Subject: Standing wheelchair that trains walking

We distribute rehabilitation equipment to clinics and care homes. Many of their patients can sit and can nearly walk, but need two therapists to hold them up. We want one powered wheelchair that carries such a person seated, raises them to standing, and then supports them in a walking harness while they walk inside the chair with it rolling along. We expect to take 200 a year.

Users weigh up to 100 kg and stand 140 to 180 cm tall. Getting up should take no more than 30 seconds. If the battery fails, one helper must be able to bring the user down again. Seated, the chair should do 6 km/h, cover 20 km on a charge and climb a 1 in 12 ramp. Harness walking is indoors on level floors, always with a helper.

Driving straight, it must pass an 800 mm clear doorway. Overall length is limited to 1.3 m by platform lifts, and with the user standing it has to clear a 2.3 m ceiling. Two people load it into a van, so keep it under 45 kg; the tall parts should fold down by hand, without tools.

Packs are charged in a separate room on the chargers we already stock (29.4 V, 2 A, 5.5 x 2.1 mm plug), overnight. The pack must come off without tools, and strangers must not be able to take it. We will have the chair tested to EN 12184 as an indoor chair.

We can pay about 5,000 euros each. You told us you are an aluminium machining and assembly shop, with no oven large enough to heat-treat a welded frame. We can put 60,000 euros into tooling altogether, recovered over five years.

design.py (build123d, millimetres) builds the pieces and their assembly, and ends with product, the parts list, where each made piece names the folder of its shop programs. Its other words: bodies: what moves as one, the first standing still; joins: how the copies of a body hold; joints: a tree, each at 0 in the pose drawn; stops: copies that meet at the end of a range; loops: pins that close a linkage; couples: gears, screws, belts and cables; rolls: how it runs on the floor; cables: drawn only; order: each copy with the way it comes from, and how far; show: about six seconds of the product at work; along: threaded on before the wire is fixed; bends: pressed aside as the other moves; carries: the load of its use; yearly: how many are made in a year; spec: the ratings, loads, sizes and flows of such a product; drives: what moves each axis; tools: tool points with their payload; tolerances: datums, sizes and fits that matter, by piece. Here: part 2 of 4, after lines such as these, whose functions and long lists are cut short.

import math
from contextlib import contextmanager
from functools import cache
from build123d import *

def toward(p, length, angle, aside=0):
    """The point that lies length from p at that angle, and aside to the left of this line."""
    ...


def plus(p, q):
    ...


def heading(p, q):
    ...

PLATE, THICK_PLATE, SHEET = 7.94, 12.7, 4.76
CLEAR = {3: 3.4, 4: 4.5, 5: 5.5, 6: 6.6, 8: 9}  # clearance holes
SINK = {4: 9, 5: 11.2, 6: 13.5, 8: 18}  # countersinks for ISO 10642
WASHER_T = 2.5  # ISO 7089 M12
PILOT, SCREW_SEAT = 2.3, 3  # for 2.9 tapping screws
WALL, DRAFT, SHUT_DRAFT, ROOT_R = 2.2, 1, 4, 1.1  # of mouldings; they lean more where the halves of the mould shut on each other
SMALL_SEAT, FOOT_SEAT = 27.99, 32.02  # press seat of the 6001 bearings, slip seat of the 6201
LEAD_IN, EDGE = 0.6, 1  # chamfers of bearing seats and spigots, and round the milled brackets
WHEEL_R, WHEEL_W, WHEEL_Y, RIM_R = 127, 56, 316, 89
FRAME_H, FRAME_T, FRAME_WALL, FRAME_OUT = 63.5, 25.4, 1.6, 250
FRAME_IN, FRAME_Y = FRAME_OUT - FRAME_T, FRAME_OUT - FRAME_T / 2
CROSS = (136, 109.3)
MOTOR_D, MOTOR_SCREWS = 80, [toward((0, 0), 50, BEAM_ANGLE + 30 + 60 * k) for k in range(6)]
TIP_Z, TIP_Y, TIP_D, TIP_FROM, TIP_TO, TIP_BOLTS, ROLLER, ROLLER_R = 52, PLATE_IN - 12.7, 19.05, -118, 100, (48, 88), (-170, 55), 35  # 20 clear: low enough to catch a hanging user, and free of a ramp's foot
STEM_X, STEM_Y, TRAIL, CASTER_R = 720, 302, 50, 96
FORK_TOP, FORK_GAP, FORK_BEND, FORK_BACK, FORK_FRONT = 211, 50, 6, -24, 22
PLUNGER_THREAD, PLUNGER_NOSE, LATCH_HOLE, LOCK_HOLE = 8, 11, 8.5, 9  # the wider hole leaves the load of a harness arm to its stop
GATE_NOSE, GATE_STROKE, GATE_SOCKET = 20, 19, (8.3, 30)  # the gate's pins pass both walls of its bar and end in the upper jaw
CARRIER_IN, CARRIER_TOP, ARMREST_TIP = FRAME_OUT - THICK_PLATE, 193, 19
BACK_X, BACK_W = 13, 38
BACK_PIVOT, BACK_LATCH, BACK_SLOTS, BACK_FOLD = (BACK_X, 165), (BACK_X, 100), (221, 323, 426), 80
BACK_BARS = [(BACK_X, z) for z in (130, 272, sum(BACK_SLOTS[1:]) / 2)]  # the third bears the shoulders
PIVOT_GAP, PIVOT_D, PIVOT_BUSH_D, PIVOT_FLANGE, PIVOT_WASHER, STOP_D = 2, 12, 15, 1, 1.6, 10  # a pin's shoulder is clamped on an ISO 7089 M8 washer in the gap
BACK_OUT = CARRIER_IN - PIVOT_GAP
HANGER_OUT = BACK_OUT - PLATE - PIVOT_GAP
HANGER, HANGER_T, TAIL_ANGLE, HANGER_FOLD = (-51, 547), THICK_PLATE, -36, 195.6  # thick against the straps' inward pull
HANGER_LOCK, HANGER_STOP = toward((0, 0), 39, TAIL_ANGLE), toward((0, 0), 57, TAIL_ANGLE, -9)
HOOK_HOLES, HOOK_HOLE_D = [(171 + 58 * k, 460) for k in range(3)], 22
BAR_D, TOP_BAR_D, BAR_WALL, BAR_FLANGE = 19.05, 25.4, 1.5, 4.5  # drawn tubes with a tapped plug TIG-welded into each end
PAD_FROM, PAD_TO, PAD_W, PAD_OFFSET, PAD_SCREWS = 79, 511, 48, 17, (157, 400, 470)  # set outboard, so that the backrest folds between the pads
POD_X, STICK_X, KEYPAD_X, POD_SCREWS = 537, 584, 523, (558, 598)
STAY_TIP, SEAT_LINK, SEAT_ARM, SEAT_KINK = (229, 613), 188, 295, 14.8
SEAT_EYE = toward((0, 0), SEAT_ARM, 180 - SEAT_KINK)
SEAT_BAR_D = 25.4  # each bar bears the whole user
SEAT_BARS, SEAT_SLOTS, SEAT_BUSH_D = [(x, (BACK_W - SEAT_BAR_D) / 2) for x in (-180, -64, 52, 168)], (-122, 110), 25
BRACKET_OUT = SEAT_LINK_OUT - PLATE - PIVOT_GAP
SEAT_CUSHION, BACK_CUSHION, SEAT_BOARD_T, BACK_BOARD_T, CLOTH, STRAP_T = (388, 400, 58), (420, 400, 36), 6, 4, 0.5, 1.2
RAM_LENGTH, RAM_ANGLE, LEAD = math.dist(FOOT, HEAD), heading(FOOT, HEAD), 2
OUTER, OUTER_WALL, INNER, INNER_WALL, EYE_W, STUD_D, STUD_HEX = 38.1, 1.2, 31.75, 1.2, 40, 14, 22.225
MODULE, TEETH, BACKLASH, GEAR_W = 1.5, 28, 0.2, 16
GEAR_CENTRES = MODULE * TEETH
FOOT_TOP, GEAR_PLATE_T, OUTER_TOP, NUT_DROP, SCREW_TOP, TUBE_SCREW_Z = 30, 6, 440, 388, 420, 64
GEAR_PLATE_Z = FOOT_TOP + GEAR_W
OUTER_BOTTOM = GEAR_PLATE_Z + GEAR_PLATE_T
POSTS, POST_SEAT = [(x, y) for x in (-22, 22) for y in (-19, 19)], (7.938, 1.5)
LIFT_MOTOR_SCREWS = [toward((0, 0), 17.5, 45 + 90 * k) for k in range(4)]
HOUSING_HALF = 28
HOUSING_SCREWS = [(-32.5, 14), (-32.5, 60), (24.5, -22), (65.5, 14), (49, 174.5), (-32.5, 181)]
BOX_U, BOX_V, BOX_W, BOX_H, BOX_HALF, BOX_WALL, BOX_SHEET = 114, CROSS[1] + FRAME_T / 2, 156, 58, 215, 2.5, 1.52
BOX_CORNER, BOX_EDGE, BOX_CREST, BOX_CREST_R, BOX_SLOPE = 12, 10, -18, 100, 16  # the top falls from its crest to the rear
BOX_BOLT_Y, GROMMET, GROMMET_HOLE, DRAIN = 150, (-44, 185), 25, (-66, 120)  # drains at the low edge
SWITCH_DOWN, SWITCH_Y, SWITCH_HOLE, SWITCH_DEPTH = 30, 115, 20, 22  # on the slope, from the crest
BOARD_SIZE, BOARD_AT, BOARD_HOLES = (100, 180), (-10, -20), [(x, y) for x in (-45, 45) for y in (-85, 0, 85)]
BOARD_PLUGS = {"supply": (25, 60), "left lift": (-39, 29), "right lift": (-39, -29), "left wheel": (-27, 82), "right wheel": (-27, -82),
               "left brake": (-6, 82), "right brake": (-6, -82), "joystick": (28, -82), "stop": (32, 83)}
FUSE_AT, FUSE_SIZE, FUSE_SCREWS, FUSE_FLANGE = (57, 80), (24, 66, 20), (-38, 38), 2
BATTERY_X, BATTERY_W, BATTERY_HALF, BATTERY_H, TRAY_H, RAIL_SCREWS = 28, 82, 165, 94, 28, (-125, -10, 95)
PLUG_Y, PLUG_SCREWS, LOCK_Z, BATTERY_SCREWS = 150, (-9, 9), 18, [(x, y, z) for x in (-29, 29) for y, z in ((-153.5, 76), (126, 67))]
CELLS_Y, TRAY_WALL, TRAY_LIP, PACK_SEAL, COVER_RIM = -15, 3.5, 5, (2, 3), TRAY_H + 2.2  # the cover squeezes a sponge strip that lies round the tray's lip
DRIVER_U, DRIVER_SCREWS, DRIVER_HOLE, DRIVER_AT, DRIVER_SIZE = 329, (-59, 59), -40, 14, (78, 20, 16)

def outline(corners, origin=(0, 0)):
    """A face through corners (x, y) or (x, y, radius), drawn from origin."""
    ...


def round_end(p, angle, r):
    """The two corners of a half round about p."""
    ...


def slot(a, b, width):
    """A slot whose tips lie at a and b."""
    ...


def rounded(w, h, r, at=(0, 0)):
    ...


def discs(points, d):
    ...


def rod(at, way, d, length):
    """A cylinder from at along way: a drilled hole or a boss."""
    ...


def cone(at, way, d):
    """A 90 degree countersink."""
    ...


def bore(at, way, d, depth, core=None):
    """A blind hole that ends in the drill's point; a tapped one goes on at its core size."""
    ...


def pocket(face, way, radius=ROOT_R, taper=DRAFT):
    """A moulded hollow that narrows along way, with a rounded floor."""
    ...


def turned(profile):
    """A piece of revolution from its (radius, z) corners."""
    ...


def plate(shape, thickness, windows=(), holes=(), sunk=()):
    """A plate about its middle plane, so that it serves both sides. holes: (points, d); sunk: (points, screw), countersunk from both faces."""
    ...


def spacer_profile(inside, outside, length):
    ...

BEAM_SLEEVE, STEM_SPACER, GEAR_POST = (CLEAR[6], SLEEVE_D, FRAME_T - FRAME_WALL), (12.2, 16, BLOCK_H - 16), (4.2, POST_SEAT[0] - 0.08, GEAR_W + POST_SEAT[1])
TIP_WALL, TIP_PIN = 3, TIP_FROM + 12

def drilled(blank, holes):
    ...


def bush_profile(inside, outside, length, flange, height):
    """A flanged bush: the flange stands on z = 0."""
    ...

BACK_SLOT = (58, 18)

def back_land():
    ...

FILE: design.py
def back_plate_blank():
    front, rear = BACK_X + BACK_W / 2, BACK_X - BACK_W / 2
    meet = lambda x, aside: (x, (p := toward(HANGER, 0, TAIL_ANGLE, aside))[1] + (x - p[0]) * math.tan(math.radians(TAIL_ANGLE)))
    shape = [*round_end(BACK_LATCH, -90, BACK_W / 2), (*meet(front, BACK_W / 2), 75), *round_end(HANGER, TAIL_ANGLE + 180, BACK_W / 2), (*meet(rear, -BACK_W / 2), 45)]
    windows = [slot((BACK_X, z - BACK_SLOT[0] / 2), (BACK_X, z + BACK_SLOT[0] / 2), BACK_SLOT[1]) for z in BACK_SLOTS] + [slot((14, 464), (3, 499), 14)]
    holes = [([HANGER, BACK_PIVOT], PIVOT_BUSH_D), ([BACK_LATCH, plus(HANGER, HANGER_LOCK)], 12), ([plus(HANGER, HANGER_STOP)], 8)]
    return plate(outline(shape), PLATE, windows, holes, [(BACK_BARS, 6)])


def make_back_plate():
    blank = back_plate_blank()
    with BuildPart() as back:
        add(blank)
        extrude(back_land(), PLATE, both=True, mode=Mode.SUBTRACT)
    return back.part


def make_harness_arm():
    tail = lambda u, v, r: (*toward((0, 0), u, TAIL_ANGLE, v), r)
    shape = [(-23, -6, 20), tail(48, -16, 5), tail(50.5, -7, 1.2), tail(67, -7, 3), tail(64, 15, 8), (24, 4, 12), (47, 224, 1000), (130, 439, 28), *round_end(HOOK_HOLES[2], 0, 21), (92, 481, 62), (7, 250, 1000)]
    windows = [slot((7, 53), (19, 151), 17), slot((25, 185), (43, 261), 17), slot((54, 293), (88, 388), 17)]
    seat = discs([toward(HANGER_STOP, 0.12, TAIL_ANGLE - 90)], STOP_D + 0.2)  # beds on the stop pin
    return plate(outline(shape), HANGER_T, windows + seat + discs(HOOK_HOLES, HOOK_HOLE_D), [([(0, 0)], 8), ([HANGER_LOCK], LOCK_HOLE)])


TOP_LAP, TOP_FLANGE, TOP_RECESS, TOP_BORE, TOP_PINS, TOP_PIN_D = 60, (35, 5), (26, 0.5), (17, 40), (24, 53), 5  # the top bar's plugs
CARRIAGE_BAR, BACK_BAR = ((half - BAR_FLANGE, BAR_D, BAR_WALL) for half in (CARRIER_IN, BACK_OUT - PLATE))
SEAT_BAR, TOP_BAR = (BRACKET_OUT - PLATE - BAR_FLANGE, SEAT_BAR_D, BAR_WALL), (HANGER_OUT - HANGER_T - TOP_FLANGE[1], TOP_BAR_D, BAR_WALL)
PLUG_SPIGOT, PLUG_BOSS, WELD_STEP = 4, (11, 11.5), 0.75  # the bead lies in the step between tube and plug, and is dressed flush
TOP_PLUG_HOLES = [((-TOP_BAR_D / 2, 0, -z), (1, 0, 0), TOP_PIN_D, TOP_BAR_D) for z in TOP_PINS]
TOP_BAR_HOLES = [((-TOP_BAR_D / 2, 0, way * (TOP_BAR[0] - z)), (1, 0, 0), TOP_PIN_D, TOP_BAR_D) for way in (-1, 1) for z in TOP_PINS]


def cross_bar(half, d, wall):
    with BuildPart() as bar:
        with BuildSketch():
            Circle(d / 2)
            Circle(d / 2 - wall, mode=Mode.SUBTRACT)
        extrude(amount=half, both=True)
    return bar.part


def plug_profile(d):
    """Tapped M6. Its flange stands on the end of a tube of that size, and its spigot bears the shear."""
    flange, spigot, boss, end = d / 2 - WELD_STEP, d / 2 - BAR_WALL - 0.1, PLUG_BOSS[0] / 2, -PLUG_BOSS[1]
    return [(3, end), (boss - 0.3, end), (boss, end + 0.3), (boss, -PLUG_SPIGOT), (spigot - 0.5, -PLUG_SPIGOT), (spigot, 0.5 - PLUG_SPIGOT), (spigot, 0), (flange, 0), (flange, BAR_FLANGE - 0.3), (flange - 0.3, BAR_FLANGE), (3, BAR_FLANGE)]


def make_carriage_bar_plug():
    return turned(plug_profile(BAR_D))


def make_back_bar_plug():
    return turned(plug_profile(BAR_D))


def make_seat_bar_plug():
    return turned(plug_profile(SEAT_BAR_D))


TOP_PLUG_PROFILE = bush_profile(8, TOP_BAR_D - 2 * BAR_WALL - 0.2, TOP_LAP, *TOP_FLANGE)


def make_top_bar_plug():
    """Takes the straps' inward pull from an arm. Two cross pins carry the moment into the tube, and epoxy fills the play.
    The flange bears on its rim only, so that its pin, tightened to 25 N m, keeps it shut."""
    with BuildPart() as plug:
        add(turned(TOP_PLUG_PROFILE))
        add([rod((0, 0, TOP_FLANGE[1]), (0, 0, -1), *TOP_RECESS), bore((0, 0, -TOP_LAP), (0, 0, 1), *TOP_BORE)] + [rod(*hole) for hole in TOP_PLUG_HOLES], mode=Mode.SUBTRACT)
    return plug.part


def make_carriage_bar():
    return cross_bar(*CARRIAGE_BAR)


def make_back_bar():
    return cross_bar(*BACK_BAR)


def make_top_bar():
    return drilled(cross_bar(*TOP_BAR), TOP_BAR_HOLES)


def make_seat_bar():
    return cross_bar(*SEAT_BAR)


def make_seat_bracket():
    """About the link pin, X toward the seat's front edge."""
    half, knee = BACK_W / 2, (-198, 0)
    angle = heading(knee, SEAT_EYE)
    shift = half * math.tan(math.radians(180 - angle) / 2)
    shape = [(knee[0] - shift, -half, 40), *round_end((SEAT_BARS[-1][0] + 4, 0), 0, half), (knee[0] + shift, half, 8), *round_end(SEAT_EYE, angle, half)]
    windows = [slot((x - 44, 0), (x + 44, 0), BACK_SLOT[1]) for x in SEAT_SLOTS] + [slot(toward(knee, 10, angle), toward(SEAT_EYE, -24, angle), BACK_SLOT[1])]
    return plate(outline(shape), PLATE, windows, [([SEAT_EYE], SEAT_BUSH_D), ([(0, 0)], 8)], [(SEAT_BARS, 6)])


def make_seat_link():
    windows = [slot((a, 0), (a + 72, 0), 17) for a in (18, SEAT_LINK - 90)]
    return plate(slot((-16, 0), (SEAT_LINK + 16, 0), 32), PLATE, windows, [([(0, 0)], 8), ([(SEAT_LINK, 0)], PIVOT_BUSH_D)])


PAD_EDGE, PAD_FOOT, PAD_DRAFT, PIPING_D = 16, 3.5, 1, 2.4
ZIP_X, ZIP_W = 135, 6  # the zip lies across the underside, between bars and straps


def cushion_side(size, inset):
    """A cushion's section, inset from its outside."""
    half, top = size[0] / 2 - inset, size[2] - inset
    return outline([(-half, inset, PAD_FOOT - inset), (half, inset, PAD_FOOT - inset), (half, top, PAD_EDGE - inset), (-half, top, PAD_EDGE - inset)])


def cushion_board(size, thickness):
    with BuildPart() as board:
        extrude(rounded(size[0] - 2 * PAD_FOOT, size[1] - 2 * CLOTH - 0.4, 6), thickness)
    return board.part


def cushion_foam(size, board):
    """Stands on its board, which stands on z = 0."""
    length, width, top = (v - 2 * CLOTH for v in size)
    lean = (top - board) * math.tan(math.radians(PAD_DRAFT))
    section = lambda half, r: outline([(-half, board), (half, board), (half - lean, top, r), (lean - half, top, r)])
    with BuildPart() as foam:
        extrude(Plane.XZ * section(length / 2, PAD_EDGE), width, both=True)
        extrude(Plane.YZ * section(width / 2, 5), length, both=True, mode=Mode.INTERSECT)
    return foam.part


def cushion_cover(size):
    """One panel runs round the cushion from zip to zip. The seam allowances, turned inward, are not drawn"""
    with BuildPart() as cover:
        extrude(Plane.XZ * (cushion_side(size, 0) - cushion_side(size, CLOTH) - rounded(ZIP_W, 4 * CLOTH, 0, (ZIP_X, 0))), size[1] / 2, both=True)
    return cover.part


def gusset(size):
    """Closes one side of the cover."""
    with BuildPart() as panel:
        extrude(cushion_side(size, CLOTH), CLOTH / 2, both=True)
    return panel.part


def piping(size):
    """The corded seam round a gusset."""
    path = cushion_side(size, PIPING_D / 2 + 0.1).outer_wire()
    with BuildPart() as cord:
        sweep(Plane(path @ 0, z_dir=path % 0) * discs([(0, 0)], PIPING_D)[0], path)
    return cord.part


def make_seat_gusset():
    return gusset(SEAT_CUSHION)


def make_back_gusset():
    return gusset(BACK_CUSHION)


def make_zip():
    with BuildPart() as chain:
        extrude(rounded(ZIP_W, SEAT_CUSHION[1], 0), CLOTH)
        extrude(rounded(ZIP_W, SEAT_CUSHION[1] - 20, 0), -1)
        extrude(rounded(ZIP_W, 20, 2, (0, SEAT_CUSHION[1] / 2 - 25)), -3)  # slider
    return chain.part


def make_seat_piping():
    return piping(SEAT_CUSHION)


def make_back_piping():
    return piping(BACK_CUSHION)


def make_seat_board():
    return cushion_board(SEAT_CUSHION, SEAT_BOARD_T)


def make_seat_foam():
    """Solid under the sit bones. Cores soften it under the thighs and along its sides."""
    cores = [Pos(0, 0, SEAT_BOARD_T) * rounded(42, 42, 8, (SEAT_CUSHION[0] / 2 - 38 - 50 * i, 50 * k)) for i in range(7) for k in range(-3, 4) if i < 4 or abs(k) == 3]
    with BuildPart() as foam:
        add(cushion_foam(SEAT_CUSHION, SEAT_BOARD_T))
        extrude(cores, 31, dir=(0, 0, 1), taper=3, mode=Mode.SUBTRACT)
    return foam.part


def make_seat_cover():
    return cushion_cover(SEAT_CUSHION)


def make_back_board():
    return cushion_board(BACK_CUSHION, BACK_BOARD_T)


def make_back_foam():
    length, width, height = BACK_CUSHION
    cores = [Pos(0, 0, BACK_BOARD_T) * rounded(length / 5 - 14, width / 5 - 14, 12, (i * (length / 5 - 3), k * (width / 5 - 3))) for i in range(-2, 3) for k in range(-2, 3)]
    with BuildPart() as foam:
        add(cushion_foam(BACK_CUSHION, BACK_BOARD_T))
        extrude(cores, height - BACK_BOARD_T - 12, dir=(0, 0, 1), taper=3, mode=Mode.SUBTRACT)  # cored to soften it
    return foam.part


def make_back_cover():
    return cushion_cover(BACK_CUSHION)


# ---------------------------------------------------------------- actuator

FOOT_FLANGE_Z, FOOT_NECK_Z = FOOT_TOP - 8, 8
PLUG, PLUG_LENGTH, SPIGOT = INNER - 2 * INNER_WALL - 0.35, 24, OUTER - 2 * OUTER_WALL - 0.4  # room for the scatter of the tubes' bores


def make_foot_block():
    with BuildPart() as block:
        extrude(Pos(0, 0, -14) * rounded(26, EYE_W, 4), FOOT_FLANGE_Z + 14)
        extrude(Pos(0, 0, FOOT_NECK_Z) * rounded(34, EYE_W, 4), FOOT_FLANGE_Z - FOOT_NECK_Z)
        extrude(Pos(0, 0, FOOT_FLANGE_Z) * rounded(58, 50, 4), FOOT_TOP - FOOT_FLANGE_Z)
        extrude(Pos(0, 0, FOOT_FLANGE_Z - 6) * rounded(38, EYE_W, 4), 6)
        add([rod((0, 0, FOOT_TOP), (0, 0, -1), FOOT_SEAT, 10), rod((0, 0, FOOT_TOP), (0, 0, -1), 26, 18)], mode=Mode.SUBTRACT)  # seat of a 6201 bearing, room for the nut
        add([cone((0, 0, FOOT_TOP), (0, 0, -1), FOOT_SEAT + 2 * LEAD_IN)] + [rod((*p, FOOT_TOP), (0, 0, -1), *POST_SEAT) for p in POSTS], mode=Mode.SUBTRACT)
        add([rod((0, -EYE_W, 0), (0, 1, 0), 16, 2 * EYE_W)] + [rod((*p, FOOT_TOP), (0, 0, -1), 4, 8) for p in POSTS], mode=Mode.SUBTRACT)
    return block.part


SPIGOT_TOP = 26
GEAR_PLATE_MOTOR_SCREWS = [plus((GEAR_CENTRES, 0), p) for p in LIFT_MOTOR_SCREWS]
GEAR_PLATE_SIDE_SCREWS = [((0, way * SPIGOT / 2, TUBE_SCREW_Z - GEAR_PLATE_Z), (0, -way, 0)) for way in (-1, 1)]


def make_gear_plate():
    with BuildPart() as piece:
        extrude(outline([(-27, -25, 5), (27, -25, 10), (GEAR_CENTRES + 23, -22, 21), (GEAR_CENTRES + 23, 22, 21), (27, 25, 10), (-27, 25, 5)]), GEAR_PLATE_T)
        extrude(rounded(SPIGOT, SPIGOT, 3), SPIGOT_TOP)
        chamfer(piece.edges().group_by(Axis.Z)[-1], LEAD_IN)
        add(cone((0, 0, 0), (0, 0, 1), SMALL_SEAT + 2 * LEAD_IN), mode=Mode.SUBTRACT)
        add([rod((0, 0, 0), (0, 0, 1), SMALL_SEAT, 8), rod((0, 0, 0), (0, 0, 1), 20, SPIGOT_TOP), rod((GEAR_CENTRES, 0, 0), (0, 0, 1), 25, GEAR_PLATE_T)], mode=Mode.SUBTRACT)  # 6001 seat, motor pilot
        add([rod((*p, 0), (0, 0, 1), CLEAR[4], GEAR_PLATE_T) for p in POSTS + GEAR_PLATE_MOTOR_SCREWS] + [rod(*hole, 4, 10) for hole in GEAR_PLATE_SIDE_SCREWS], mode=Mode.SUBTRACT)
        add([cone((*p, GEAR_PLATE_T), (0, 0, -1), SINK[4]) for p in POSTS] + [cone((*p, 0), (0, 0, 1), SINK[4]) for p in GEAR_PLATE_MOTOR_SCREWS], mode=Mode.SUBTRACT)
    return piece.part


def make_gear_post():
    return turned(spacer_profile(*GEAR_POST))


def gear_outline():
    pitch, pressure = GEAR_CENTRES / 2, math.radians(20)
    base, tip, root = pitch * math.cos(pressure), pitch + MODULE, pitch - 1.25 * MODULE
    involute = lambda a: math.tan(a) - a
    half = lambda r: math.degrees((math.pi * MODULE / 2 - BACKLASH / 2) / (2 * pitch) + involute(pressure) - involute(math.acos(base / r)))
    edges, step = [], 360 / TEETH
    for k in range(TEETH):
        at = lambda r, a: Vector(*toward((0, 0), r, k * step + a))
        flank = lambda way: [at(r, way * half(r)) for r in (base, pitch, tip)]
        edges += [Edge.make_line(at(root, -half(base)), flank(-1)[0]), Edge.make_three_point_arc(*flank(-1)), Edge.make_three_point_arc(flank(-1)[2], at(tip, 0), flank(1)[2]),
                  Edge.make_three_point_arc(*flank(1)[::-1]), Edge.make_line(flank(1)[0], at(root, half(base))), Edge.make_three_point_arc(at(root, half(base)), at(root, step / 2), at(root, step - half(base)))]
    return Face(Wire(edges))


GEAR_HUB, GEAR_RIM, KEY_W, KEY_TOP = 17, (2, GEAR_W - 2), 4, 7.8


@cache
def spur_gear():
    with BuildPart() as gear:
        extrude(Pos(0, 0, GEAR_RIM[0]) * gear_outline(), GEAR_RIM[1] - GEAR_RIM[0], dir=(0, 0, 1))
        extrude(discs([(0, 0)], GEAR_HUB), GEAR_W)
        extrude(discs([(0, 0)], 12) + [rounded(KEY_TOP, KEY_W, 0, (KEY_TOP / 2, 0))], GEAR_W, mode=Mode.SUBTRACT)  # keyway to DIN 6885
    return gear.part


def make_screw_gear():
    return spur_gear()


def make_motor_gear():
    return spur_gear()


def make_outer_tube():
    with BuildPart() as tube:
        extrude(Pos(0, 0, OUTER_BOTTOM) * (rounded(OUTER, OUTER, 3) - rounded(OUTER - 2 * OUTER_WALL, OUTER - 2 * OUTER_WALL, 3 - OUTER_WALL)), OUTER_TOP - OUTER_BOTTOM)
        add([rod((0, -OUTER, TUBE_SCREW_Z), (0, 1, 0), CLEAR[4], 2 * OUTER), rod(*LIMIT_LEAD_HOLE)], mode=Mode.SUBTRACT)
    return tube.part


CARRIER_FLANGE, HEAD_HALF, HEAD_PIN_Z, RAM_PIN_D = 10, 14, -26, 4
NUT_PINS = [(way * 10.5, 21) for way in (-1, 1)]  # through tube and carrier, and through a groove on each side of the nut
INNER_FROM, INNER_TO = CARRIER_FLANGE - NUT_DROP, -HEAD_HALF
INNER_HOLES = [(y, z - NUT_DROP) for y, z in NUT_PINS] + [(0, HEAD_PIN_Z)]


def make_inner_tube():
    with BuildPart() as tube:
        extrude(Pos(0, 0, INNER_FROM) * (rounded(INNER, INNER, 3) - rounded(INNER - 2 * INNER_WALL, INNER - 2 * INNER_WALL, 3 - INNER_WALL)), INNER_TO - INNER_FROM)
        add([rod((-INNER, y, z), (1, 0, 0), RAM_PIN_D, 2 * INNER) for y, z in INNER_HOLES], mode=Mode.SUBTRACT)
    return tube.part


SCREW_D, NUT_D, NUT_LENGTH, CARRIER_BORE, CARRIER_W = 12, 22, 28, 13, SPIGOT - 0.1
RAM_RANGE = [-288, 16.5]
LIMIT_SIZE, LIMIT_Y, LIMIT_GROOVE = (5, 8, 1.2), 8, 1.6  # two Hall switches lie inside the outer tube; the carrier's groove passes over them, with the magnet's south pole in its floor
MAGNET_HOLE = ((CARRIER_W / 2 - LIMIT_GROOVE, LIMIT_Y, CARRIER_FLANGE / 2), (-1, 0, 0), 5.9, 3.2)
MAGNET_Z = RAM_LENGTH - NUT_DROP + CARRIER_FLANGE / 2
HOME_Z, TOP_Z = MAGNET_Z + RAM_RANGE[0] - 1, MAGNET_Z + RAM_RANGE[1] + 4  # each is on within 4 of the magnet: from 3 above home, and from the top of the range, to past the hard stops
LIMIT_LEAD_HOLE = ((OUTER / 2, LIMIT_Y, 165), (-1, 0, 0), 5, OUTER_WALL)


def make_nut_carrier():
    """Slides in the outer tube. The nut pushes on the shoulder of its bore; two pins take its torque and its pull."""
    with BuildPart() as carrier:
        extrude(rounded(CARRIER_W, CARRIER_W, 3) - rounded(10, 11, 2.6, (MAGNET_HOLE[0][0] + 5, LIMIT_Y)), CARRIER_FLANGE)
        extrude(rounded(PLUG, PLUG, 1.8), CARRIER_FLANGE + PLUG_LENGTH)
        chamfer(carrier.edges().group_by(Axis.Z)[-1], LEAD_IN)
        add([rod((0, 0, 0), (0, 0, 1), NUT_D, NUT_LENGTH), rod((0, 0, 0), (0, 0, 1), CARRIER_BORE, 40)] + [rod((-PLUG, y, z), (1, 0, 0), RAM_PIN_D, 2 * PLUG) for y, z in NUT_PINS], mode=Mode.SUBTRACT)
        add([bore(*MAGNET_HOLE), cone((0, 0, 0), (0, 0, 1), NUT_D + 2 * LEAD_IN)], mode=Mode.SUBTRACT)
    return carrier.part


def make_head_block():
    """Of acetal, so that its eye turns on the stud without a bush."""
    with BuildPart() as block:
        extrude(rounded(EYE_W, EYE_W, 4), HEAD_HALF, both=True)
        extrude(rounded(PLUG, PLUG, 3), -HEAD_HALF - PLUG_LENGTH)
        chamfer(block.edges().group_by(Axis.Z)[0], LEAD_IN)
        chamfer(block.edges().group_by(Axis.Z)[-1], EDGE)
        add([rod((0, -EYE_W, 0), (0, 1, 0), STUD_D, 2 * EYE_W), rod((-PLUG, 0, HEAD_PIN_Z), (1, 0, 0), RAM_PIN_D, 2 * PLUG), bore((0, 0, -HEAD_HALF - PLUG_LENGTH), (0, 0, 1), 20, 18)], mode=Mode.SUBTRACT)
    return block.part


def make_guide_collar():
    with BuildPart() as collar:
        extrude(Pos(0, 0, -9) * rounded(OUTER + 4.4, OUTER + 4.4, 5), 18)
        chamfer(collar.edges().filter_by(Plane.XY), 0.6)
        extrude(rounded(OUTER + 0.2, OUTER + 0.2, 3.1), -9, mode=Mode.SUBTRACT)
        extrude(rounded(INNER + 0.6, INNER + 0.6, 3.3), 9, mode=Mode.SUBTRACT)
    return collar.part


HOUSING = [(-38, -22, 26), (52, -30, 30), (71, -4, 24), (71, 162, 22), (34, 195, 12), (-38, 195, 7), (-38, 166, 7), (13, 136, 10), (13, 82, 9), (-38, 76, 9)]
HOUSING_CORNER, CABLE_EXIT, CORD_HOLE, PLUG_HOLE, PLUG_COLLAR = (37.8, 1.4), -52, 9, 28, 6
# Lowering without power: a long 4 mm key passes the key hole to the thread-locked screw in the motor's shaft. It takes 0.5 N m, 2 mm a turn, five turns a side in turn
KEY_EXIT, KEY_HOLE = -82, 8


def boss(at, way, d, length):
    """A boss or cored hole that widens from at by a good half degree a side."""
    return Solid.make_cone(d / 2, d / 2 + length * math.tan(math.radians(0.6)), length, Plane(at, z_dir=way))


def corner_at(out, angle):
    """A point that lies out from the housing's lower front corner, where the lead leaves and the key goes in."""
    x, z = toward(HOUSING_CORNER, HOUSING[1][2] + out, angle)
    return (x, 0, z)


def corner_way(angle):
    return (math.cos(math.radians(angle)), 0, math.sin(math.radians(angle)))


def housing_skin(way):
    seat = 12 if way > 0 else SCREW_SEAT
    with BuildPart() as skin:
        extrude(Plane.XZ * outline(HOUSING), HOUSING_HALF, dir=(0, way, 0), taper=DRAFT)
        fillet(skin.edges().group_by(Axis.Y)[min(-way, 0)], 1.5)
        add([boss((x, way * seat, z), (0, way, 0), 6, HOUSING_HALF) for x, z in HOUSING_SCREWS], mode=Mode.SUBTRACT)
        add(boss((0, way * (HOUSING_HALF - PLUG_COLLAR), 0), (0, way, 0), PLUG_HOLE, PLUG_COLLAR), mode=Mode.SUBTRACT)
    return skin.part


def housing_mouths(way):
    """Where the tube, the lead and the key pass the wall."""
    gap = OUTER / 2 + 0.15
    wide = gap * (1 + math.tan(math.radians(SHUT_DRAFT)))
    notch = Pos(0, 0, OUTER_BOTTOM + 4) * outline([(-wide, 0), (wide, 0), (gap, way * gap, 3), (-gap, way * gap, 3)])
    return [Solid.extrude(notch, (0, 0, 200)), *(rod(corner_at(-6, angle), corner_way(angle), d, 10) for angle, d in ((CABLE_EXIT, CORD_HOLE), (KEY_EXIT, KEY_HOLE)))]


def housing_half(way):
    """The half toward way * Y. The screws go in from -Y."""
    skin, deep, collar = housing_skin(way), HOUSING_HALF - WALL, (0, way * (HOUSING_HALF - PLUG_COLLAR), 0)
    with BuildPart() as room:
        extrude(Plane.XZ * Face(outline(HOUSING).outer_wire().offset_2d(-WALL)), deep, dir=(0, way, 0), taper=DRAFT)
        fillet(room.edges().group_by(Axis.Y)[min(-way, 0)], ROOT_R)
        add([boss((x, 0, z), (0, way, 0), 9, deep) for x, z in HOUSING_SCREWS] + [boss(collar, (0, way, 0), PLUG_HOLE + 3.6, PLUG_COLLAR)], mode=Mode.SUBTRACT)
        for z in (GEAR_PLATE_Z - 0.9, OUTER_BOTTOM + 0.9):  # ribs above and below the gear plate
            extrude(Plane.XZ.offset(-way * deep) * rounded(26, 1.4, 0, (0, z)), 2.8, dir=(0, -way, 0), mode=Mode.SUBTRACT)
    with BuildPart() as half:
        add(skin)
        add([room.part, *housing_mouths(way)], mode=Mode.SUBTRACT)
        add([boss((x, 12, z), (0, -1, 0), PILOT - 0.15, 12) if way > 0 else rod((x, 0, z), (0, -1, 0), 3.3, SCREW_SEAT) for x, z in HOUSING_SCREWS], mode=Mode.SUBTRACT)
    return half.part


def make_actuator_housing():
    return housing_half(1)


def make_actuator_lid():
    return housing_half(-1)


def make_pivot_plug():
    """Hides the foot screw. Four thin fingers with ramped barbs snap behind the housing's collar; the rim has a notch to prise it out."""
    r, catch, tip = PLUG_HOLE / 2, -PLUG_COLLAR, -PLUG_COLLAR - 1.8
    with BuildPart() as plug:
        add(turned([(0, 0), (r - 1, 0), (r - 1, tip), (r - 0.15, tip), (r + 0.35, catch - 0.5), (r + 0.35, catch - 0.35), (r - 0.1, catch + 0.05), (r - 0.1, 0), (r + 1.5, 0), (r + 1.5, 0.8), (r, 1.6), (r - 4, 1.6), (r - 7, 2.8), (0, 2.8)]))
        extrude([rounded(40, 16, 0), rounded(16, 40, 0)], tip, mode=Mode.SUBTRACT)
        extrude(rounded(4, 6, 0, (r + 2, 0)), 2, mode=Mode.SUBTRACT)
    return plug.part


# ---------------------------------------------------------------- electronics box and battery


BASE_HOLES = ([(plus(BOARD_AT, p), 4.2) for p in BOARD_HOLES] + [((CROSS[0] - BOX_U, way * BOX_BOLT_Y), CLEAR[5]) for way in (-1, 1)]
              + [((x, way * y), d) for (x, y), d in ((GROMMET, GROMMET_HOLE), (DRAIN, 3)) for way in (-1, 1)] + [(plus(FUSE_AT, (0, y)), PILOT) for y in FUSE_SCREWS])
LEAD_HOLE = 16

LID_HOLES = [((BATTERY_X, y), CLEAR[4]) for y in RAIL_SCREWS] + [((BATTERY_X + x, PLUG_Y + 8), CLEAR[4]) for x in PLUG_SCREWS] + [((BATTERY_X, PLUG_Y - 3), LEAD_HOLE)]
LID_RIBS, LID_RIB = [y + way * 8 for y in RAIL_SCREWS for way in (-1, 1)], (1.3, 6)  # bear the battery
SWITCH_AT = Pos(BOX_CREST, SWITCH_Y, BOX_H) * Rot(0, -BOX_SLOPE, 0) * Pos(-SWITCH_DOWN, 0, 0)
EAR_X, EAR_R, EAR_LOW, EAR_REAR, EAR_FRONT = 58, 6, 11, 28, 41
END_SCREWS = [(-EAR_X, EAR_LOW), (EAR_X, EAR_LOW), (EAR_X, EAR_FRONT), (-EAR_X, EAR_REAR)]
BASE_X, BASE_Y, BASE_LIP, BASE_BEND, BASE_FOLD, BASE_RELIEF = BOX_W / 2 - BOX_WALL - 0.4, BOX_HALF - BOX_WALL, 14, 1.6, 90 + DRAFT, 2
BASE_SETBACK, LIP_HALF = (BASE_BEND + BOX_SHEET) * math.tan(math.radians(BASE_FOLD / 2)), BOX_HALF - BOX_CORNER - BASE_RELIEF


def end_screws(s):
    """Their places on one end of the lid, Z outward."""
    return [Pos(0, s * BOX_HALF, 0) * Rot(s * DRAFT, 0, 0) * Pos(x, 0, z) * Rot(-90 * s, 0, 0) for x, z in END_SCREWS]


def hole_under(place, d, depth):
    return (tuple(place.position), tuple(-Plane(place).z_dir), d, depth)


LID_DRILLED = [hole_under(SWITCH_AT, SWITCH_HOLE, BOX_WALL + 0.1)] + [hole_under(place, CLEAR[3], BOX_WALL + 0.1) for s in (-1, 1) for place in end_screws(s)]


def base_floor():
    """The flat of the base up to its bends; its corners run on between the reliefs."""
    with BuildSketch() as floor:
        RectangleRounded(2 * BASE_X, 2 * BASE_Y - 0.8, BOX_CORNER - BOX_WALL)
        add([rounded(2 * BASE_SETBACK, 2 * (LIP_HALF + BASE_RELIEF), 0, (way * BASE_X, 0)) for way in (-1, 1)], mode=Mode.SUBTRACT)
        add([rounded(2 * (EAR_X + EAR_R + BASE_RELIEF), 2 * BASE_SETBACK, 0, (0, way * BASE_Y)) for way in (-1, 1)], mode=Mode.SUBTRACT)
        add([discs([p], d)[0] for p, d in BASE_HOLES], mode=Mode.SUBTRACT)
    return floor.face()


def base_end(low):
    """An end flange from that height up, with an ear for each upper screw."""
    out, between = EAR_X + EAR_R, EAR_X - EAR_R
    return outline([(-out, low), (out, low), *round_end((EAR_X, EAR_FRONT), 90, EAR_R), (between, BASE_LIP, 4), (-between, BASE_LIP, 4), *round_end((-EAR_X, EAR_REAR), 90, EAR_R)])


def base_section(half, height):
    inside = (half - BOX_SHEET * math.tan(math.radians(BASE_FOLD / 2)), BOX_SHEET, BASE_BEND)
    flange = [(half, 0, BASE_BEND + BOX_SHEET), *((*toward((half, 0), height, BASE_FOLD, aside), 0) for aside in (0, BOX_SHEET)), inside]
    return outline(flange + [(-x, z, r) for x, z, r in flange[::-1]])


def make_box_base():
    """A folded tray. The lid reaches down over its flanges and sheds the rain."""
    floor = base_floor()
    with BuildPart() as base:
        extrude(Plane.YZ * base_section(BASE_Y, BOX_H), BOX_W, both=True)
        extrude(Plane.XZ * base_end(0), BOX_HALF, both=True, mode=Mode.INTERSECT)
        extrude(Plane.XZ * base_section(BASE_X, BASE_LIP), LIP_HALF, both=True)
        extrude(floor, BOX_SHEET, dir=(0, 0, 1))
        extrude([discs([p], d)[0] for p, d in BASE_HOLES], BOX_SHEET, mode=Mode.SUBTRACT)
        add([rod(*hole_under(place, 4.2, 2 * BOX_WALL)) for s in (-1, 1) for place in end_screws(s)], mode=Mode.SUBTRACT)  # for M3 clinch nuts
    return base.part


def lid_skin(inset=0):
    crest = (BOX_CREST + inset * math.tan(math.radians(BOX_SLOPE / 2)), BOX_H - inset)
    rear = toward(crest, -BOX_W / 2, BOX_SLOPE)
    with BuildPart() as skin:
        extrude(rounded(BOX_W - 2 * inset, 2 * (BOX_HALF - inset), BOX_CORNER - inset), BOX_H + 1, taper=DRAFT)
        extrude(Plane.XZ * outline([(rear[0], 0), (BOX_W, 0), (BOX_W, crest[1]), (*crest, BOX_CREST_R - inset), rear]), 2 * BOX_HALF, both=True, mode=Mode.INTERSECT)
        fillet([e for e in skin.edges() if e.bounding_box().min.Z > 1 and (abs(e.center().Y) > 1 or abs(e.center().X) > BOX_W / 3)], BOX_EDGE - inset)
    return skin.part


def lid_blank():
    outside, room, (thick, high) = lid_skin(), lid_skin(BOX_WALL), LID_RIB
    flank = [(thick / 2, -high, 0), (thick / 2 + 0.1, 0, 0.7), (3, 0.2, 0)]
    ribs = [Solid.extrude(Pos(-BOX_W / 2, y, BOX_H - BOX_WALL) * (Plane.YZ * outline(flank + [(-v, z, r) for v, z, r in flank[::-1]])), (BOX_W, 0, 0)) for y in LID_RIBS]
    with BuildPart() as lid:
        add(outside)
        add(room - ribs, mode=Mode.SUBTRACT)
        add([rod((*p, BOX_H), (0, 0, -1), d, BOX_WALL) for p, d in LID_HOLES], mode=Mode.SUBTRACT)
    return lid.part


def make_box_lid():
    """The blue housing: rounded all over, and lower toward the rear."""
    return drilled(lid_blank(), LID_DRILLED)


def make_control_board():
    with BuildPart() as board:
        extrude(rounded(*BOARD_SIZE, 3), 1.6)
        extrude(discs(BOARD_HOLES, 3.2), 1.6, mode=Mode.SUBTRACT)
        extrude(discs([plus(BOARD_PLUGS["supply"], (3.18, way * 6.17)) for way in (-1, 1)], 3), 1.6, mode=Mode.SUBTRACT)  # pegs of the Mega-Fit plug
    return board.part


RAIL_FROM, RAIL_TO, RAIL_HALF, RAIL_H, RAIL_T, RAIL_NOSE = -160, 130, 22, 8, 3.42, (6, 24)
RAIL_SPACER = (CLEAR[4], 18, RAIL_H - RAIL_T)


def make_battery_rail():
    """A strip on three spacers. Its nose is tapered, so that the hooks of a pack that slews are led onto it."""
    edge = [(RAIL_HALF - RAIL_NOSE[0], RAIL_FROM, 4), (RAIL_HALF, RAIL_FROM + RAIL_NOSE[1], 20), (RAIL_HALF, RAIL_TO, 3)]
    windows = [slot((0, a + 14), (0, b - 14), 22) for a, b in zip(RAIL_SCREWS, RAIL_SCREWS[1:])]
    with BuildPart() as rail:
        add(plate(outline(edge + [(-x, y, r) for x, y, r in edge[::-1]]), RAIL_T, windows, [([(0, y) for y in RAIL_SCREWS], CLEAR[4])]))
        add([cone((0, y, RAIL_T / 2), (0, 0, -1), SINK[4]) for y in RAIL_SCREWS], mode=Mode.SUBTRACT)
    return rail.part


def make_rail_spacer():
    return turned(spacer_profile(*RAIL_SPACER))


TRAY_FLOOR, PLUG_SIZE, RAIL_HOOKS = RAIL_H + WALL, (30, 26, 23.5), [(way, y) for way in (-1, 1) for y in (-125, 90)]
PLUG_FACE, POLE_Z, POLES, POLE_D, POLE_DEPTH = PLUG_Y - PLUG_SIZE[1] / 2, 16.5, (-6.5, 6.5), 9, 7  # two sockets in the tray's wall slide onto the contact block's pins
TRAY_HOLES = [((-BATTERY_W / 2, PLUG_Y - 3, LOCK_Z), (1, 0, 0), 14, 5), ((-20, PLUG_Y - 3, LOCK_Z), (1, 0, 0), 5.5, 6), *(((x, PLUG_FACE + 1, POLE_Z), (0, -1, 0), POLE_D, 5) for x in POLES)]  # key lock, its bolt, sockets
GRIP_RIBS = [way * (14 + 4.5 * k) for way in (-1, 1) for k in range(4)]  # two ribbed thumb pads on the end that is pushed
JACK_HOLE = ((30, 146, RAIL_H), (0, 0, 1), 10, 5)  # it faces the box: the pack is charged off the chair, and won't slide on with the charger plugged in
VENT_HOLE, LINER_SIZE = ((0, 126, RAIL_H), (0, 0, 1), 3, 4), (70, 264, 0.8)


def tray_plan(inset, z):
    return Pos(0, 0, z) * rounded(BATTERY_W - 2 * inset, 2 * (BATTERY_HALF - inset), 8 - inset)


def plug_recess(grow):
    return pocket(rounded(PLUG_SIZE[0] + 1.6 + 2 * grow, 50 + 2 * grow, 2 + grow, (0, PLUG_FACE + 24.6)), (0, 0, PLUG_SIZE[2] + 1.5 + grow), ROOT_R + grow / 2)


def hook_window(way, y):
    return Solid.extrude_taper(Pos(0, 0, TRAY_FLOOR) * rounded(9, 25, 0, (way * 18.1, y)), (0, 0, 4.2 - TRAY_FLOOR), 3)


def tray_skin():
    """The tray as its underside shapes it: four hooks reach under the rail's flanges."""
    with BuildPart() as skin:
        extrude(tray_plan(0, TRAY_H), 0.5 - TRAY_H, taper=DRAFT)
        add(pocket(tray_plan(WALL + 0.5, 0), (0, 0, RAIL_H)), mode=Mode.SUBTRACT)
        extrude(rounded(45.4, 20, 0, (0, BATTERY_HALF)), RAIL_H, taper=DRAFT, mode=Mode.SUBTRACT)
        add(plug_recess(0), mode=Mode.SUBTRACT)
        extrude([Pos(0, 0, TRAY_H) * rounded(1.9, 4, 0, (x, -BATTERY_HALF - 0.5)) for x in GRIP_RIBS], 6 - TRAY_H, taper=DRAFT)
        extrude([Pos(0, 0, RAIL_H) * rounded(10.6, 24, 0, (way * 19.7, y)) for way, y in RAIL_HOOKS], 1.6 - RAIL_H, taper=SHUT_DRAFT)
    return skin.part


def tray_posts(d, below):
    return [boss((x, y, z - below), (0, 0, -1), d, z - below - RAIL_H) for x, y, z in BATTERY_SCREWS]


def tray_blank():
    """Slides onto the rail toward +Y until it meets the contact block. Its inside is."""
    skin = tray_skin()
    with BuildPart() as room:
        extrude(tray_plan(TRAY_WALL, TRAY_H), TRAY_FLOOR - TRAY_H, taper=DRAFT)
        add(plug_recess(WALL), mode=Mode.SUBTRACT)
        fillet(room.edges().group_by(Axis.Z)[0], ROOT_R)
    with BuildPart() as tray:
        add(skin)
        extrude(tray_plan(WALL + 0.2, TRAY_H), TRAY_LIP, taper=DRAFT)
        extrude(tray_plan(TRAY_WALL, TRAY_H), TRAY_LIP, taper=-DRAFT, mode=Mode.SUBTRACT)
        add([room.part] + [hook_window(*hook) for hook in RAIL_HOOKS], mode=Mode.SUBTRACT)
        add(tray_posts(9, 0))
        add(tray_posts(6, SCREW_SEAT) + [rod(p, (0, 0, -1), 3.3, SCREW_SEAT) for p in BATTERY_SCREWS], mode=Mode.SUBTRACT)
    return tray.part


def make_battery_tray():
    return drilled(tray_blank(), [*TRAY_HOLES, JACK_HOLE, VENT_HOLE])


def make_tray_liner():
    """Cemented all over to the tray's floor, it shuts the windows over the hooks."""
    wide, long, thick = LINER_SIZE
    with BuildPart() as liner:
        extrude(rounded(wide, long, 3), thick)
    return liner.part


def battery_skin(inset=0):
    half, top, lean = BATTERY_HALF - inset, BATTERY_H - inset, math.tan(math.radians(DRAFT))
    side = outline([(-half, COVER_RIM), (half, COVER_RIM), (half - lean * (top - 30 - COVER_RIM), top - 30, 14 - inset), (105 - inset / 4, top, 50 - inset), (lean * (top - COVER_RIM) - half, top, 14 - inset)])
    with BuildPart() as shape:
        extrude(Plane.YZ * side, BATTERY_W, both=True)
        extrude(Pos(0, 0, COVER_RIM) * rounded(BATTERY_W - 2 * inset, 4 * half, 0), BATTERY_H, taper=DRAFT, mode=Mode.INTERSECT)
        fillet([e for e in shape.edges() if abs(e.center().X) > BATTERY_W / 4 and e.center().Z > COVER_RIM + 1], 8 - inset)
    return shape.part


def make_battery_cover():
    outside, room = battery_skin(), battery_skin(WALL)
    with BuildPart() as cover:
        add(outside)
        add(room - [boss((x, y, z), (0, 0, 1), 5.8, 20) - boss((x, y, z + 11), (0, 0, -1), PILOT - 0.15, 11) for x, y, z in BATTERY_SCREWS], mode=Mode.SUBTRACT)
    return cover.part


def driver_shape(inset):
    half, top = FRAME_T / 2 + 2.2 - inset, 28 - inset
    with BuildPart() as shape:
        extrude(Plane.XZ * outline([(1.1 * inset - 66, 0), (66 - 1.1 * inset, 0), (52 - 0.6 * inset, top, 10 - inset), (0.6 * inset - 52, top, 10 - inset)]), 20, both=True)
        extrude(rounded(200, 2 * half, 0), 40, taper=DRAFT, mode=Mode.INTERSECT)
        fillet([e for e in shape.edges() if abs(e.center().Y) > half - 1 and e.center().Z > 1], 3 - inset)
    return shape.part


def driver_skin():
    plain, band = driver_shape(0), driver_shape(-0.7)
    with BuildPart() as skin:
        add([plain] + [band & Solid.extrude_taper(rounded(7, 60, 0, (x, 0)), (0, 0, 40), DRAFT) for x in (-38, 38)])
        add([boss((x, 0, SCREW_SEAT), (0, 0, 1), 6, 30) for x in DRIVER_SCREWS], mode=Mode.SUBTRACT)
    return skin.part


def make_driver_cover():
    """X along the beam, standing on its top wall."""
    skin, room = driver_skin(), driver_shape(WALL)
    with BuildPart() as cover:
        add(skin)
        add(room - [Solid.extrude_taper(slot((x - math.copysign(4.8, x), 0), (1.5 * x, 0), 9.6), (0, 0, 30), -DRAFT) for x in DRIVER_SCREWS], mode=Mode.SUBTRACT)
        add([rod((x, 0, 0), (0, 0, 1), 3.3, SCREW_SEAT) for x in DRIVER_SCREWS], mode=Mode.SUBTRACT)
    return cover.part

# ---------------------------------------------------------------- bought parts


def hexagon(across):
    return outline([toward((0, 0), across / math.sqrt(3), 60 * k) for k in range(6)])


HEADS = {"ISO4762": {5: (8.5, 5, 4)}, "ISO7380": {3: (5.7, 1.65, 2), 4: (7.6, 2.2, 2.5), 5: (9.5, 2.75, 3), 6: (10.5, 3.3, 4), 8: (14, 4.4, 5)},
         "ISO10642": {4: (8.96, 2.48, 2.5), 5: (11.2, 3.1, 3), 6: (13.44, 3.72, 4), 8: (17.92, 4.96, 5)}, "TAPPING": {2.9: (5.5, 2.4, 1.6)}}
NUTS = {"ISO10511": {4: (7, 3.2, 5), 5: (8, 4.7, 6.2), 8: (13, 6.8, 9.2), 12: (18, 10.8, 14.4)}, "ISO4035": {10: (16, 5, 5), 12: (18, 6, 6)}}


@cache
def standard(name):
    """A screw, nut or dowel by its catalogue name."""
    kind, size = name.split()
    d, length = (*map(float, size.lstrip("M").split("x")), 0)[:2]
    with BuildPart() as piece:
        if kind in NUTS:
            across, high, whole = NUTS[kind][d]
            extrude(hexagon(across), high)
            extrude(discs([(0, 0)], 0.9 * across), whole)
            extrude(discs([(0, 0)], d), whole, mode=Mode.SUBTRACT)
        elif kind == "ISO2338":
            extrude(discs([(0, 0)], d), length)
            chamfer(piece.edges().filter_by(GeomType.CIRCLE), d / 10)
        else:
            wide, high, key = HEADS[kind][d]
            r, w, tip = d / 2, wide / 2, ([(0.3, -length), (d / 2, 2.3 - length)] if kind == "TAPPING" else [(d / 2 - 0.5, -length), (d / 2, 0.5 - length)])
            head = {"ISO4762": [(r, 0), (w, 0), (w, high - 0.4), (w - 0.4, high)], "ISO10642": [(r, -high), (w, 0)]}.get(kind, [(r, 0), (w, 0), (w, 0.25 * high), (0.75 * w, 0.7 * high), (0.42 * w + 0.4, high)])
            add(turned([(0, -length), *tip, *head, (0, head[-1][1])]))
            extrude(Pos(0, 0, head[-1][1]) * hexagon(key), -0.55 * high, dir=(0, 0, 1), mode=Mode.SUBTRACT)
    return piece.part


def ring(inside, outside, start, end):
    return turned([(inside / 2, start), (outside / 2, start), (outside / 2, end), (inside / 2, end)])


def make_drive_tyre():
    w = WHEEL_W / 2
    with BuildPart() as tyre:
        add(turned([(RIM_R, 3 - w), (RIM_R + 14, -w, 30), (WHEEL_R - 4, 1 - w, 14), (WHEEL_R + 0.7, 0, 45), (WHEEL_R - 4, w - 1, 14), (RIM_R + 14, w, 30), (RIM_R, w - 3)]))
        groove = lambda way: Solid.extrude(Plane.YZ.offset(WHEEL_R - 2.5) * slot((-9, way * 3), (7, way * 34), 3), (9, 0, 0)).rotate(Axis((WHEEL_R, 0, 0), (0, 1, 0)), -way * 15)
        add([groove(way).rotate(Axis.Z, 12 * k + 3 * way) for k in range(30) for way in (-1, 1)], mode=Mode.SUBTRACT)
        add([ring(2 * r, 2 * r + 2.4, way * z, way * (w + 1)) for r, z in ((RIM_R + 7, w - 2.2), (RIM_R + 18, w - 1)) for way in (-1, 1)], mode=Mode.SUBTRACT)  # rings on the sidewalls
    return tyre.part


HUB_IN, HUB_OUT = -25.4, 6


def make_drive_rim():
    """Three spokes, each with a sunk panel between two ribs; Z points outboard."""
    with BuildPart() as rim:
        add(turned([(8.5, HUB_IN), (17, HUB_IN), (17, -4), (35, 13), (79, 13), (84, -25), (RIM_R, -25), (RIM_R, 25), (78, 26), (22, 26), (22, HUB_OUT), (8.5, HUB_OUT)]))
        wide = outline([(30, -15, 4), (34, 0, 40), (30, 15, 4), (60, 53, 4), (84, 22, 60), (84, -22, 60), (60, -53, 4)][::-1])
        narrow = outline([(38, -14, 3), (78, -11, 3), (78, 11, 3), (38, 14, 3)])
        extrude([Rot(0, 0, 120 * k + 60) * (wide & discs([(0, 0)], 156)[0]) for k in range(3)], 30, dir=(0, 0, 1), mode=Mode.SUBTRACT)
        extrude([Pos(0, 0, 18) * Rot(0, 0, 120 * k) * narrow for k in range(3)], 10, dir=(0, 0, 1), mode=Mode.SUBTRACT)
        extrude(Pos(0, 0, HUB_IN) * rounded(11, 5, 0, (5.5, 0)), HUB_OUT - HUB_IN, mode=Mode.SUBTRACT)
    return rim.part


def make_hub_cap():
    return turned([(0, 1), (20, 1), (20, -7), (22, -7), (22, 0), (26, 0), (26, 1.5), (23, 3), (21, 3), (20, 2), (18.5, 2), (18, 3), (0, 3)])


def make_caster_tyre():
    with BuildPart() as tyre:
        add(turned([(55, -18), (72, -23, 20), (CASTER_R - 4, -20, 14), (CASTER_R + 0.5, 0, 25), (CASTER_R - 4, 20, 14), (72, 23, 20), (55, 18)]))
        add([ring(2 * CASTER_R - 5, 2 * CASTER_R + 4, z - 0.8, z + 0.8) for z in (-7, 0, 7)], mode=Mode.SUBTRACT)
        add([ring(128, 130.4, way * 20, way * 24) for way in (-1, 1)], mode=Mode.SUBTRACT)  # a ring on each sidewall
    return tyre.part


def make_caster_rim():
    """Three forked spokes; the screws that join its halves sit between them."""
    tine = [(0, 10, 0), (22, 10, 6), (41, 34, 0), (45, 31, 0), (28, 8, 5)]
    fork = outline([(u, -v, r) for u, v, r in tine] + tine[::-1])
    screws = [toward((0, 0), 20, 120 * k + 60) for k in range(3)]
    with BuildPart() as rim:
        add(turned([(6.05, -20), (15, -20), (17, -8), (48, -8), (48, -15), (51, -15), (51, -19), (55, -18), (55, 18), (51, 19), (51, 15), (48, 15), (48, 8), (17, 8), (15, 20), (6.05, 20)]))
        extrude(discs([(0, 0)], 94)[0] - [Rot(0, 0, 120 * k) * fork for k in range(3)] - discs([(0, 0)], 36) - discs(screws, 9), 10, both=True, mode=Mode.SUBTRACT)
        extrude(discs(screws, 5.5), 10, both=True)
    return rim.part


def make_caster_axle():
    return ring(8.1, 12, -FORK_GAP / 2, FORK_GAP / 2)


SHAFT_SHOULDER = WHEEL_Y + HUB_IN - FRAME_IN
SHAFT_NUT = SHAFT_SHOULDER + HUB_OUT - HUB_IN
SHAFT_END = SHAFT_NUT + WASHER_T + 16
GEARMOTOR_SCREWS = [toward((0, 0), 50, 30 + 60 * k) for k in range(6)]


def make_gearmotor():
    """Z points outboard from the mounting face, X toward the brake lever."""
    with BuildPart() as case:
        add(turned([(0, -62), (37, -62), (MOTOR_D / 2, -58), (MOTOR_D / 2, 0), (56, 0), (56, 8), (45, 8), (45, 46, 5), (22, 46), (22, 56), (11.05, 56), (11.05, 44), (0, 44)]))
        add([rod((*toward((0, 0), 47, 60 * k), 8), (0, 0, 1), 11, 34) for k in range(6)])
        add([rod((*toward((0, 0), 48, 60 * k), 42), (0, 0, 1), 7, 2.5) for k in range(6)])  # heads of the case screws
        extrude([Rot(0, 0, 60 * k) * (Plane.XZ * outline([(21, 45), (40, 45), (40, 47), (21, 53)])) for k in range(6)], 1.2, both=True)  # ribs round the bearing boss
        add([rod((*p, 0), (0, 0, 1), 5, 8) for p in GEARMOTOR_SCREWS], mode=Mode.SUBTRACT)
    return case.part


def make_brake_cover():
    return turned([(0, -97), (29, -97), (29, -98), (35, -98, 5), (35, -62), (0, -62)])


def make_brake_lever():
    with BuildPart() as lever:
        extrude(Pos(0, 0, -86) * outline([(30, -11), (42, -6, 10), (68, -5, 4), (68, 5, 4), (42, 6, 10), (30, 11)]), 9)
        extrude(discs([(0, 0)], 70), -98, mode=Mode.SUBTRACT)
    return lever.part


def make_gearmotor_shaft():
    with BuildPart() as shaft:
        add(turned([(0, 44.2), (11, 44.2), (11, SHAFT_SHOULDER), (8.48, SHAFT_SHOULDER), (8.48, SHAFT_NUT - 1), (6, SHAFT_NUT - 1), (6, SHAFT_END), (0, SHAFT_END)]))
        extrude(Pos(0, 0, SHAFT_SHOULDER + 3) * rounded(10.7, 4.98, 0, (5.35, 0)), 25)  # key to DIN 6885
    return shaft.part


def make_roller_fork():
    root, drop = TIP_FROM - ROLLER[0], TIP_Z - ROLLER[1]
    with BuildPart() as fork:
        extrude(Plane.XZ * outline([(root, drop - 10, 2), (root, drop + 10, 2), *round_end((0, 0), 180, 10)[:1], (-10, -10, 9)]), 14.5, both=True)
        extrude(Plane.XZ * rounded(80, 40, 0), 11.5, both=True, mode=Mode.SUBTRACT)
        add([rod((0, -16, 0), (0, 1, 0), 8, 32), rod((root, 0, drop), (1, 0, 0), TIP_D - 2 * TIP_WALL - 0.1, 24)])
        add(rod((TIP_PIN - ROLLER[0], -10, drop), (0, 1, 0), 4, 20), mode=Mode.SUBTRACT)
    return fork.part


def make_anti_tip_roller():
    return turned([(4.05, -11), (17, -11), (19, -9), (22, -11), (ROLLER_R, -11, 8), (ROLLER_R, 11, 8), (22, 11), (19, 9), (17, 11), (4.05, 11)])


def make_reflector():
    with BuildPart() as reflector:
        extrude(slot((-51, 0), (51, 0), 27), 4)
        fillet(reflector.edges().group_by(Axis.Z)[-1], 1.5)
    return reflector.part


GATE_BARREL, LATCH_BARREL, LOCK_BARREL, LOCK_HEAD = 22, 13, 10, (13, 8)
BAIL_W, BAIL_LENGTH, BAIL_WIRE, BAIL_Z = 26, 85, 2, LOCK_BARREL + LOCK_HEAD[1] / 2


def plunger_body(barrel):
    with BuildPart() as body:
        add(turned([(0, -PLUNGER_THREAD), (6, -PLUNGER_THREAD), (6, 0), (5.2, 0), (5.2, barrel), (0, barrel)]))
        extrude(hexagon(14), 5)
        extrude(discs([(0, 0)], 8.05), barrel, both=True, mode=Mode.SUBTRACT)
    return body.part


def plunger_shank(nose, barrel):
    tip = -PLUNGER_THREAD - nose
    return [(0, tip), (3, tip), (3.98, tip + 1), (3.98, barrel)]


def ring_pin(nose, barrel, r):
    with BuildPart() as pin:
        add(turned([*plunger_shank(nose, barrel), (5, barrel), (5, barrel + 8), (0, barrel + 8)]))
        add(Solid.make_torus(r, 1.2, Plane.XZ.shift_origin((0, 0, barrel + 5 + r))))
    return pin.part


def make_plunger_body():
    return plunger_body(GATE_BARREL)


def make_plunger_pin():
    return ring_pin(GATE_NOSE, GATE_BARREL, 10)


def make_latch_body():
    return plunger_body(LATCH_BARREL)


def make_latch_pin():
    return ring_pin(PLUNGER_NOSE, LATCH_BARREL, 12)


def make_lock_sleeve():
    """Keeps the pin of a harness arm captive."""
    with BuildPart() as sleeve:
        add(turned(bush_profile(8.05, 12, PLUNGER_THREAD, 14, LOCK_BARREL)))
        extrude([Pos(0, 0, 3) * rounded(4, 14, 0, (way * 8, 0)) for way in (-1, 1)], LOCK_BARREL, mode=Mode.SUBTRACT)  # flats for a 12 mm spanner
    return sleeve.part


def make_lock_pin():
    r, top = LOCK_HEAD[0] / 2, LOCK_BARREL + LOCK_HEAD[1]
    with BuildPart() as pin:
        add(turned([*plunger_shank(PLUNGER_NOSE, LOCK_BARREL), (r, LOCK_BARREL), (r, top, 2), (0, top)]))
        add(rod((0, -r, BAIL_Z), (0, 1, 0), BAIL_WIRE, 2 * r), mode=Mode.SUBTRACT)
    return pin.part


def make_lock_bail():
    """Hangs from the pin's head toward -X."""
    strand = [(BAIL_W / 2, 0, 6), (BAIL_W / 2, -0.65 * BAIL_LENGTH, 40), (6, -BAIL_LENGTH, 7)]
    return Plane((0, 0, BAIL_Z), (0, 1, 0), (1, 0, 0)).location * wire_loop(strand + [(-x, z, r) for x, z, r in strand[::-1]], BAIL_WIRE)


LIFT_MOTOR_LENGTH = 100


def make_lift_motor():
    with BuildPart() as motor:
        add(turned([(6.05, -2), (12.45, -2), (12.45, 0), (21, 0), (21, 38), (20.5, 38), (20.5, 88), (18, 88), (18, LIFT_MOTOR_LENGTH), (0, LIFT_MOTOR_LENGTH), (0, 10), (6.05, 10)]))
        add([rod((*p, 0), (0, 0, 1), 4, 8) for p in LIFT_MOTOR_SCREWS], mode=Mode.SUBTRACT)
    return motor.part


def gear_key(z, width=KEY_W - 0.02):
    return Solid.extrude(Plane.YZ.offset(KEY_TOP - 0.3 - KEY_W) * slot((0, z + 1), (0, z + GEAR_W - 1), width), (KEY_W, 0, 0))


def make_gear_key():
    with BuildPart() as key:
        add(gear_key(0))
    return key.part


def make_lift_motor_shaft():
    end = FOOT_TOP - OUTER_BOTTOM
    with BuildPart() as shaft:
        add(turned([(0, end + 0.2), (5.98, end + 0.2), (5.98, end + GEAR_W), (8, end + GEAR_W), (8, -2.2), (6, -2.2), (6, 9.8), (0, 9.8)]))
        add(gear_key(end))
        add(rod((0, 0, end), (0, 0, 1), 6, 12), mode=Mode.SUBTRACT)
    return shaft.part


def make_lead_screw():
    with BuildPart() as screw:
        add(turned([(0, FOOT_TOP - 17), (5, FOOT_TOP - 17), (5, FOOT_TOP - 9.5), (6, FOOT_TOP - 9.5), (6, GEAR_PLATE_Z + 8), (7.5, GEAR_PLATE_Z + 8), (7.5, GEAR_PLATE_Z + 13), (SCREW_D / 2, GEAR_PLATE_Z + 13), (SCREW_D / 2, SCREW_TOP), (0, SCREW_TOP)]))
        add([gear_key(FOOT_TOP, KEY_W - 0.06), rod((0, 0, SCREW_TOP), (0, 0, -1), 6, 12)], mode=Mode.SUBTRACT)
    return screw.part


PAD_NUTS, PAD_THREAD = [(x, way * PAD_OFFSET) for x in PAD_SCREWS for way in (-1, 1)], 18  # two rows, for either side


def make_armrest_pad():
    plan = lambda inset: rounded(PAD_TO - PAD_FROM - 2 * inset, PAD_W - 2 * inset, 18 - inset, ((PAD_TO + PAD_FROM) / 2, 0))
    with BuildPart() as armpad:
        extrude(Plane.XZ * outline([(PAD_FROM, CARRIER_TOP, 3), (PAD_TO, CARRIER_TOP, 3), (PAD_TO - 8, CARRIER_TOP + 29, 22), (PAD_FROM, CARRIER_TOP + 25, 10)]), PAD_W / 2, both=True)
        fillet([e for e in armpad.edges() if abs(e.center().Y) > PAD_W / 2 - 0.1 and e.center().Z > CARRIER_TOP + 0.01 and e.geom_type != GeomType.CIRCLE and e.length > 100], 9)
        extrude(plan(0), 300, mode=Mode.INTERSECT)
        extrude(Pos(0, 0, CARRIER_TOP + 6) * (plan(-1) - plan(1)), 1, mode=Mode.SUBTRACT)  # seam between foam and base
        add([rod((*p, CARRIER_TOP), (0, 0, 1), 5, PAD_THREAD) for p in PAD_NUTS], mode=Mode.SUBTRACT)
    return armpad.part


POD_BASE = CARRIER_TOP - ARMREST_TIP
POD_ROWS = [(0, 44, 14, 46), (10, 70, 1, 58), (30, 80, 0, 64), (74, 80, 0, 68), (92, 78, 20, 73), (150, 66, 66, 90), (161, 48, 74, 87)]  # along, wide, from, to
STICK_BASE, POD_SEAM = 66, [(-1, 32), (60, 40), (100, 54), (162, 80)]


def pod_shell(inset):
    with BuildPart() as shell:
        loft([Plane.YZ.offset(x) * rounded(w - 2 * inset, top - low - 2 * inset, min(12, (top - low) / 2 - 1) - inset, (0, (top + low) / 2)) for x, w, low, top in POD_ROWS], ruled=True)
    return shell.part


def make_joystick_pod():
    outside, core = pod_shell(0), pod_shell(0.8)
    seam = Solid.extrude(Plane.XZ.offset(50) * outline(POD_SEAM + [(x, z + 1) for x, z in POD_SEAM[::-1]]), (0, 100, 0)) - core
    with BuildPart() as pod:
        add(outside)
        add(seam, mode=Mode.SUBTRACT)  # between its two shells
        add([rod((100, 0, 11), (-1, 0, 0.4), 16, 26), rod((142, 0, 50), (0, 0, 1), 6, 15)], mode=Mode.SUBTRACT)  # programming socket, well of a shell screw
        add([rod((STICK_X - POD_X, 0, 50), (0, 0, 1), 44, STICK_BASE + 2 - 50)] + [rod((x, y, 60 + 0.12 * x), (-0.29, 0, 1), 12, 4 + 0.17 * (x - 92) + 3.5) for x, y in ((108, -18), (108, 0), (108, 18), (132, -12), (132, 12))])
        add([Pos(STICK_X - POD_X, 0, STICK_BASE) * Solid.make_sphere(14.1)] + [rod((x - POD_X, 0, 0), (0, 0, 1), 5, 10) for x in POD_SCREWS], mode=Mode.SUBTRACT)
    return pod.part
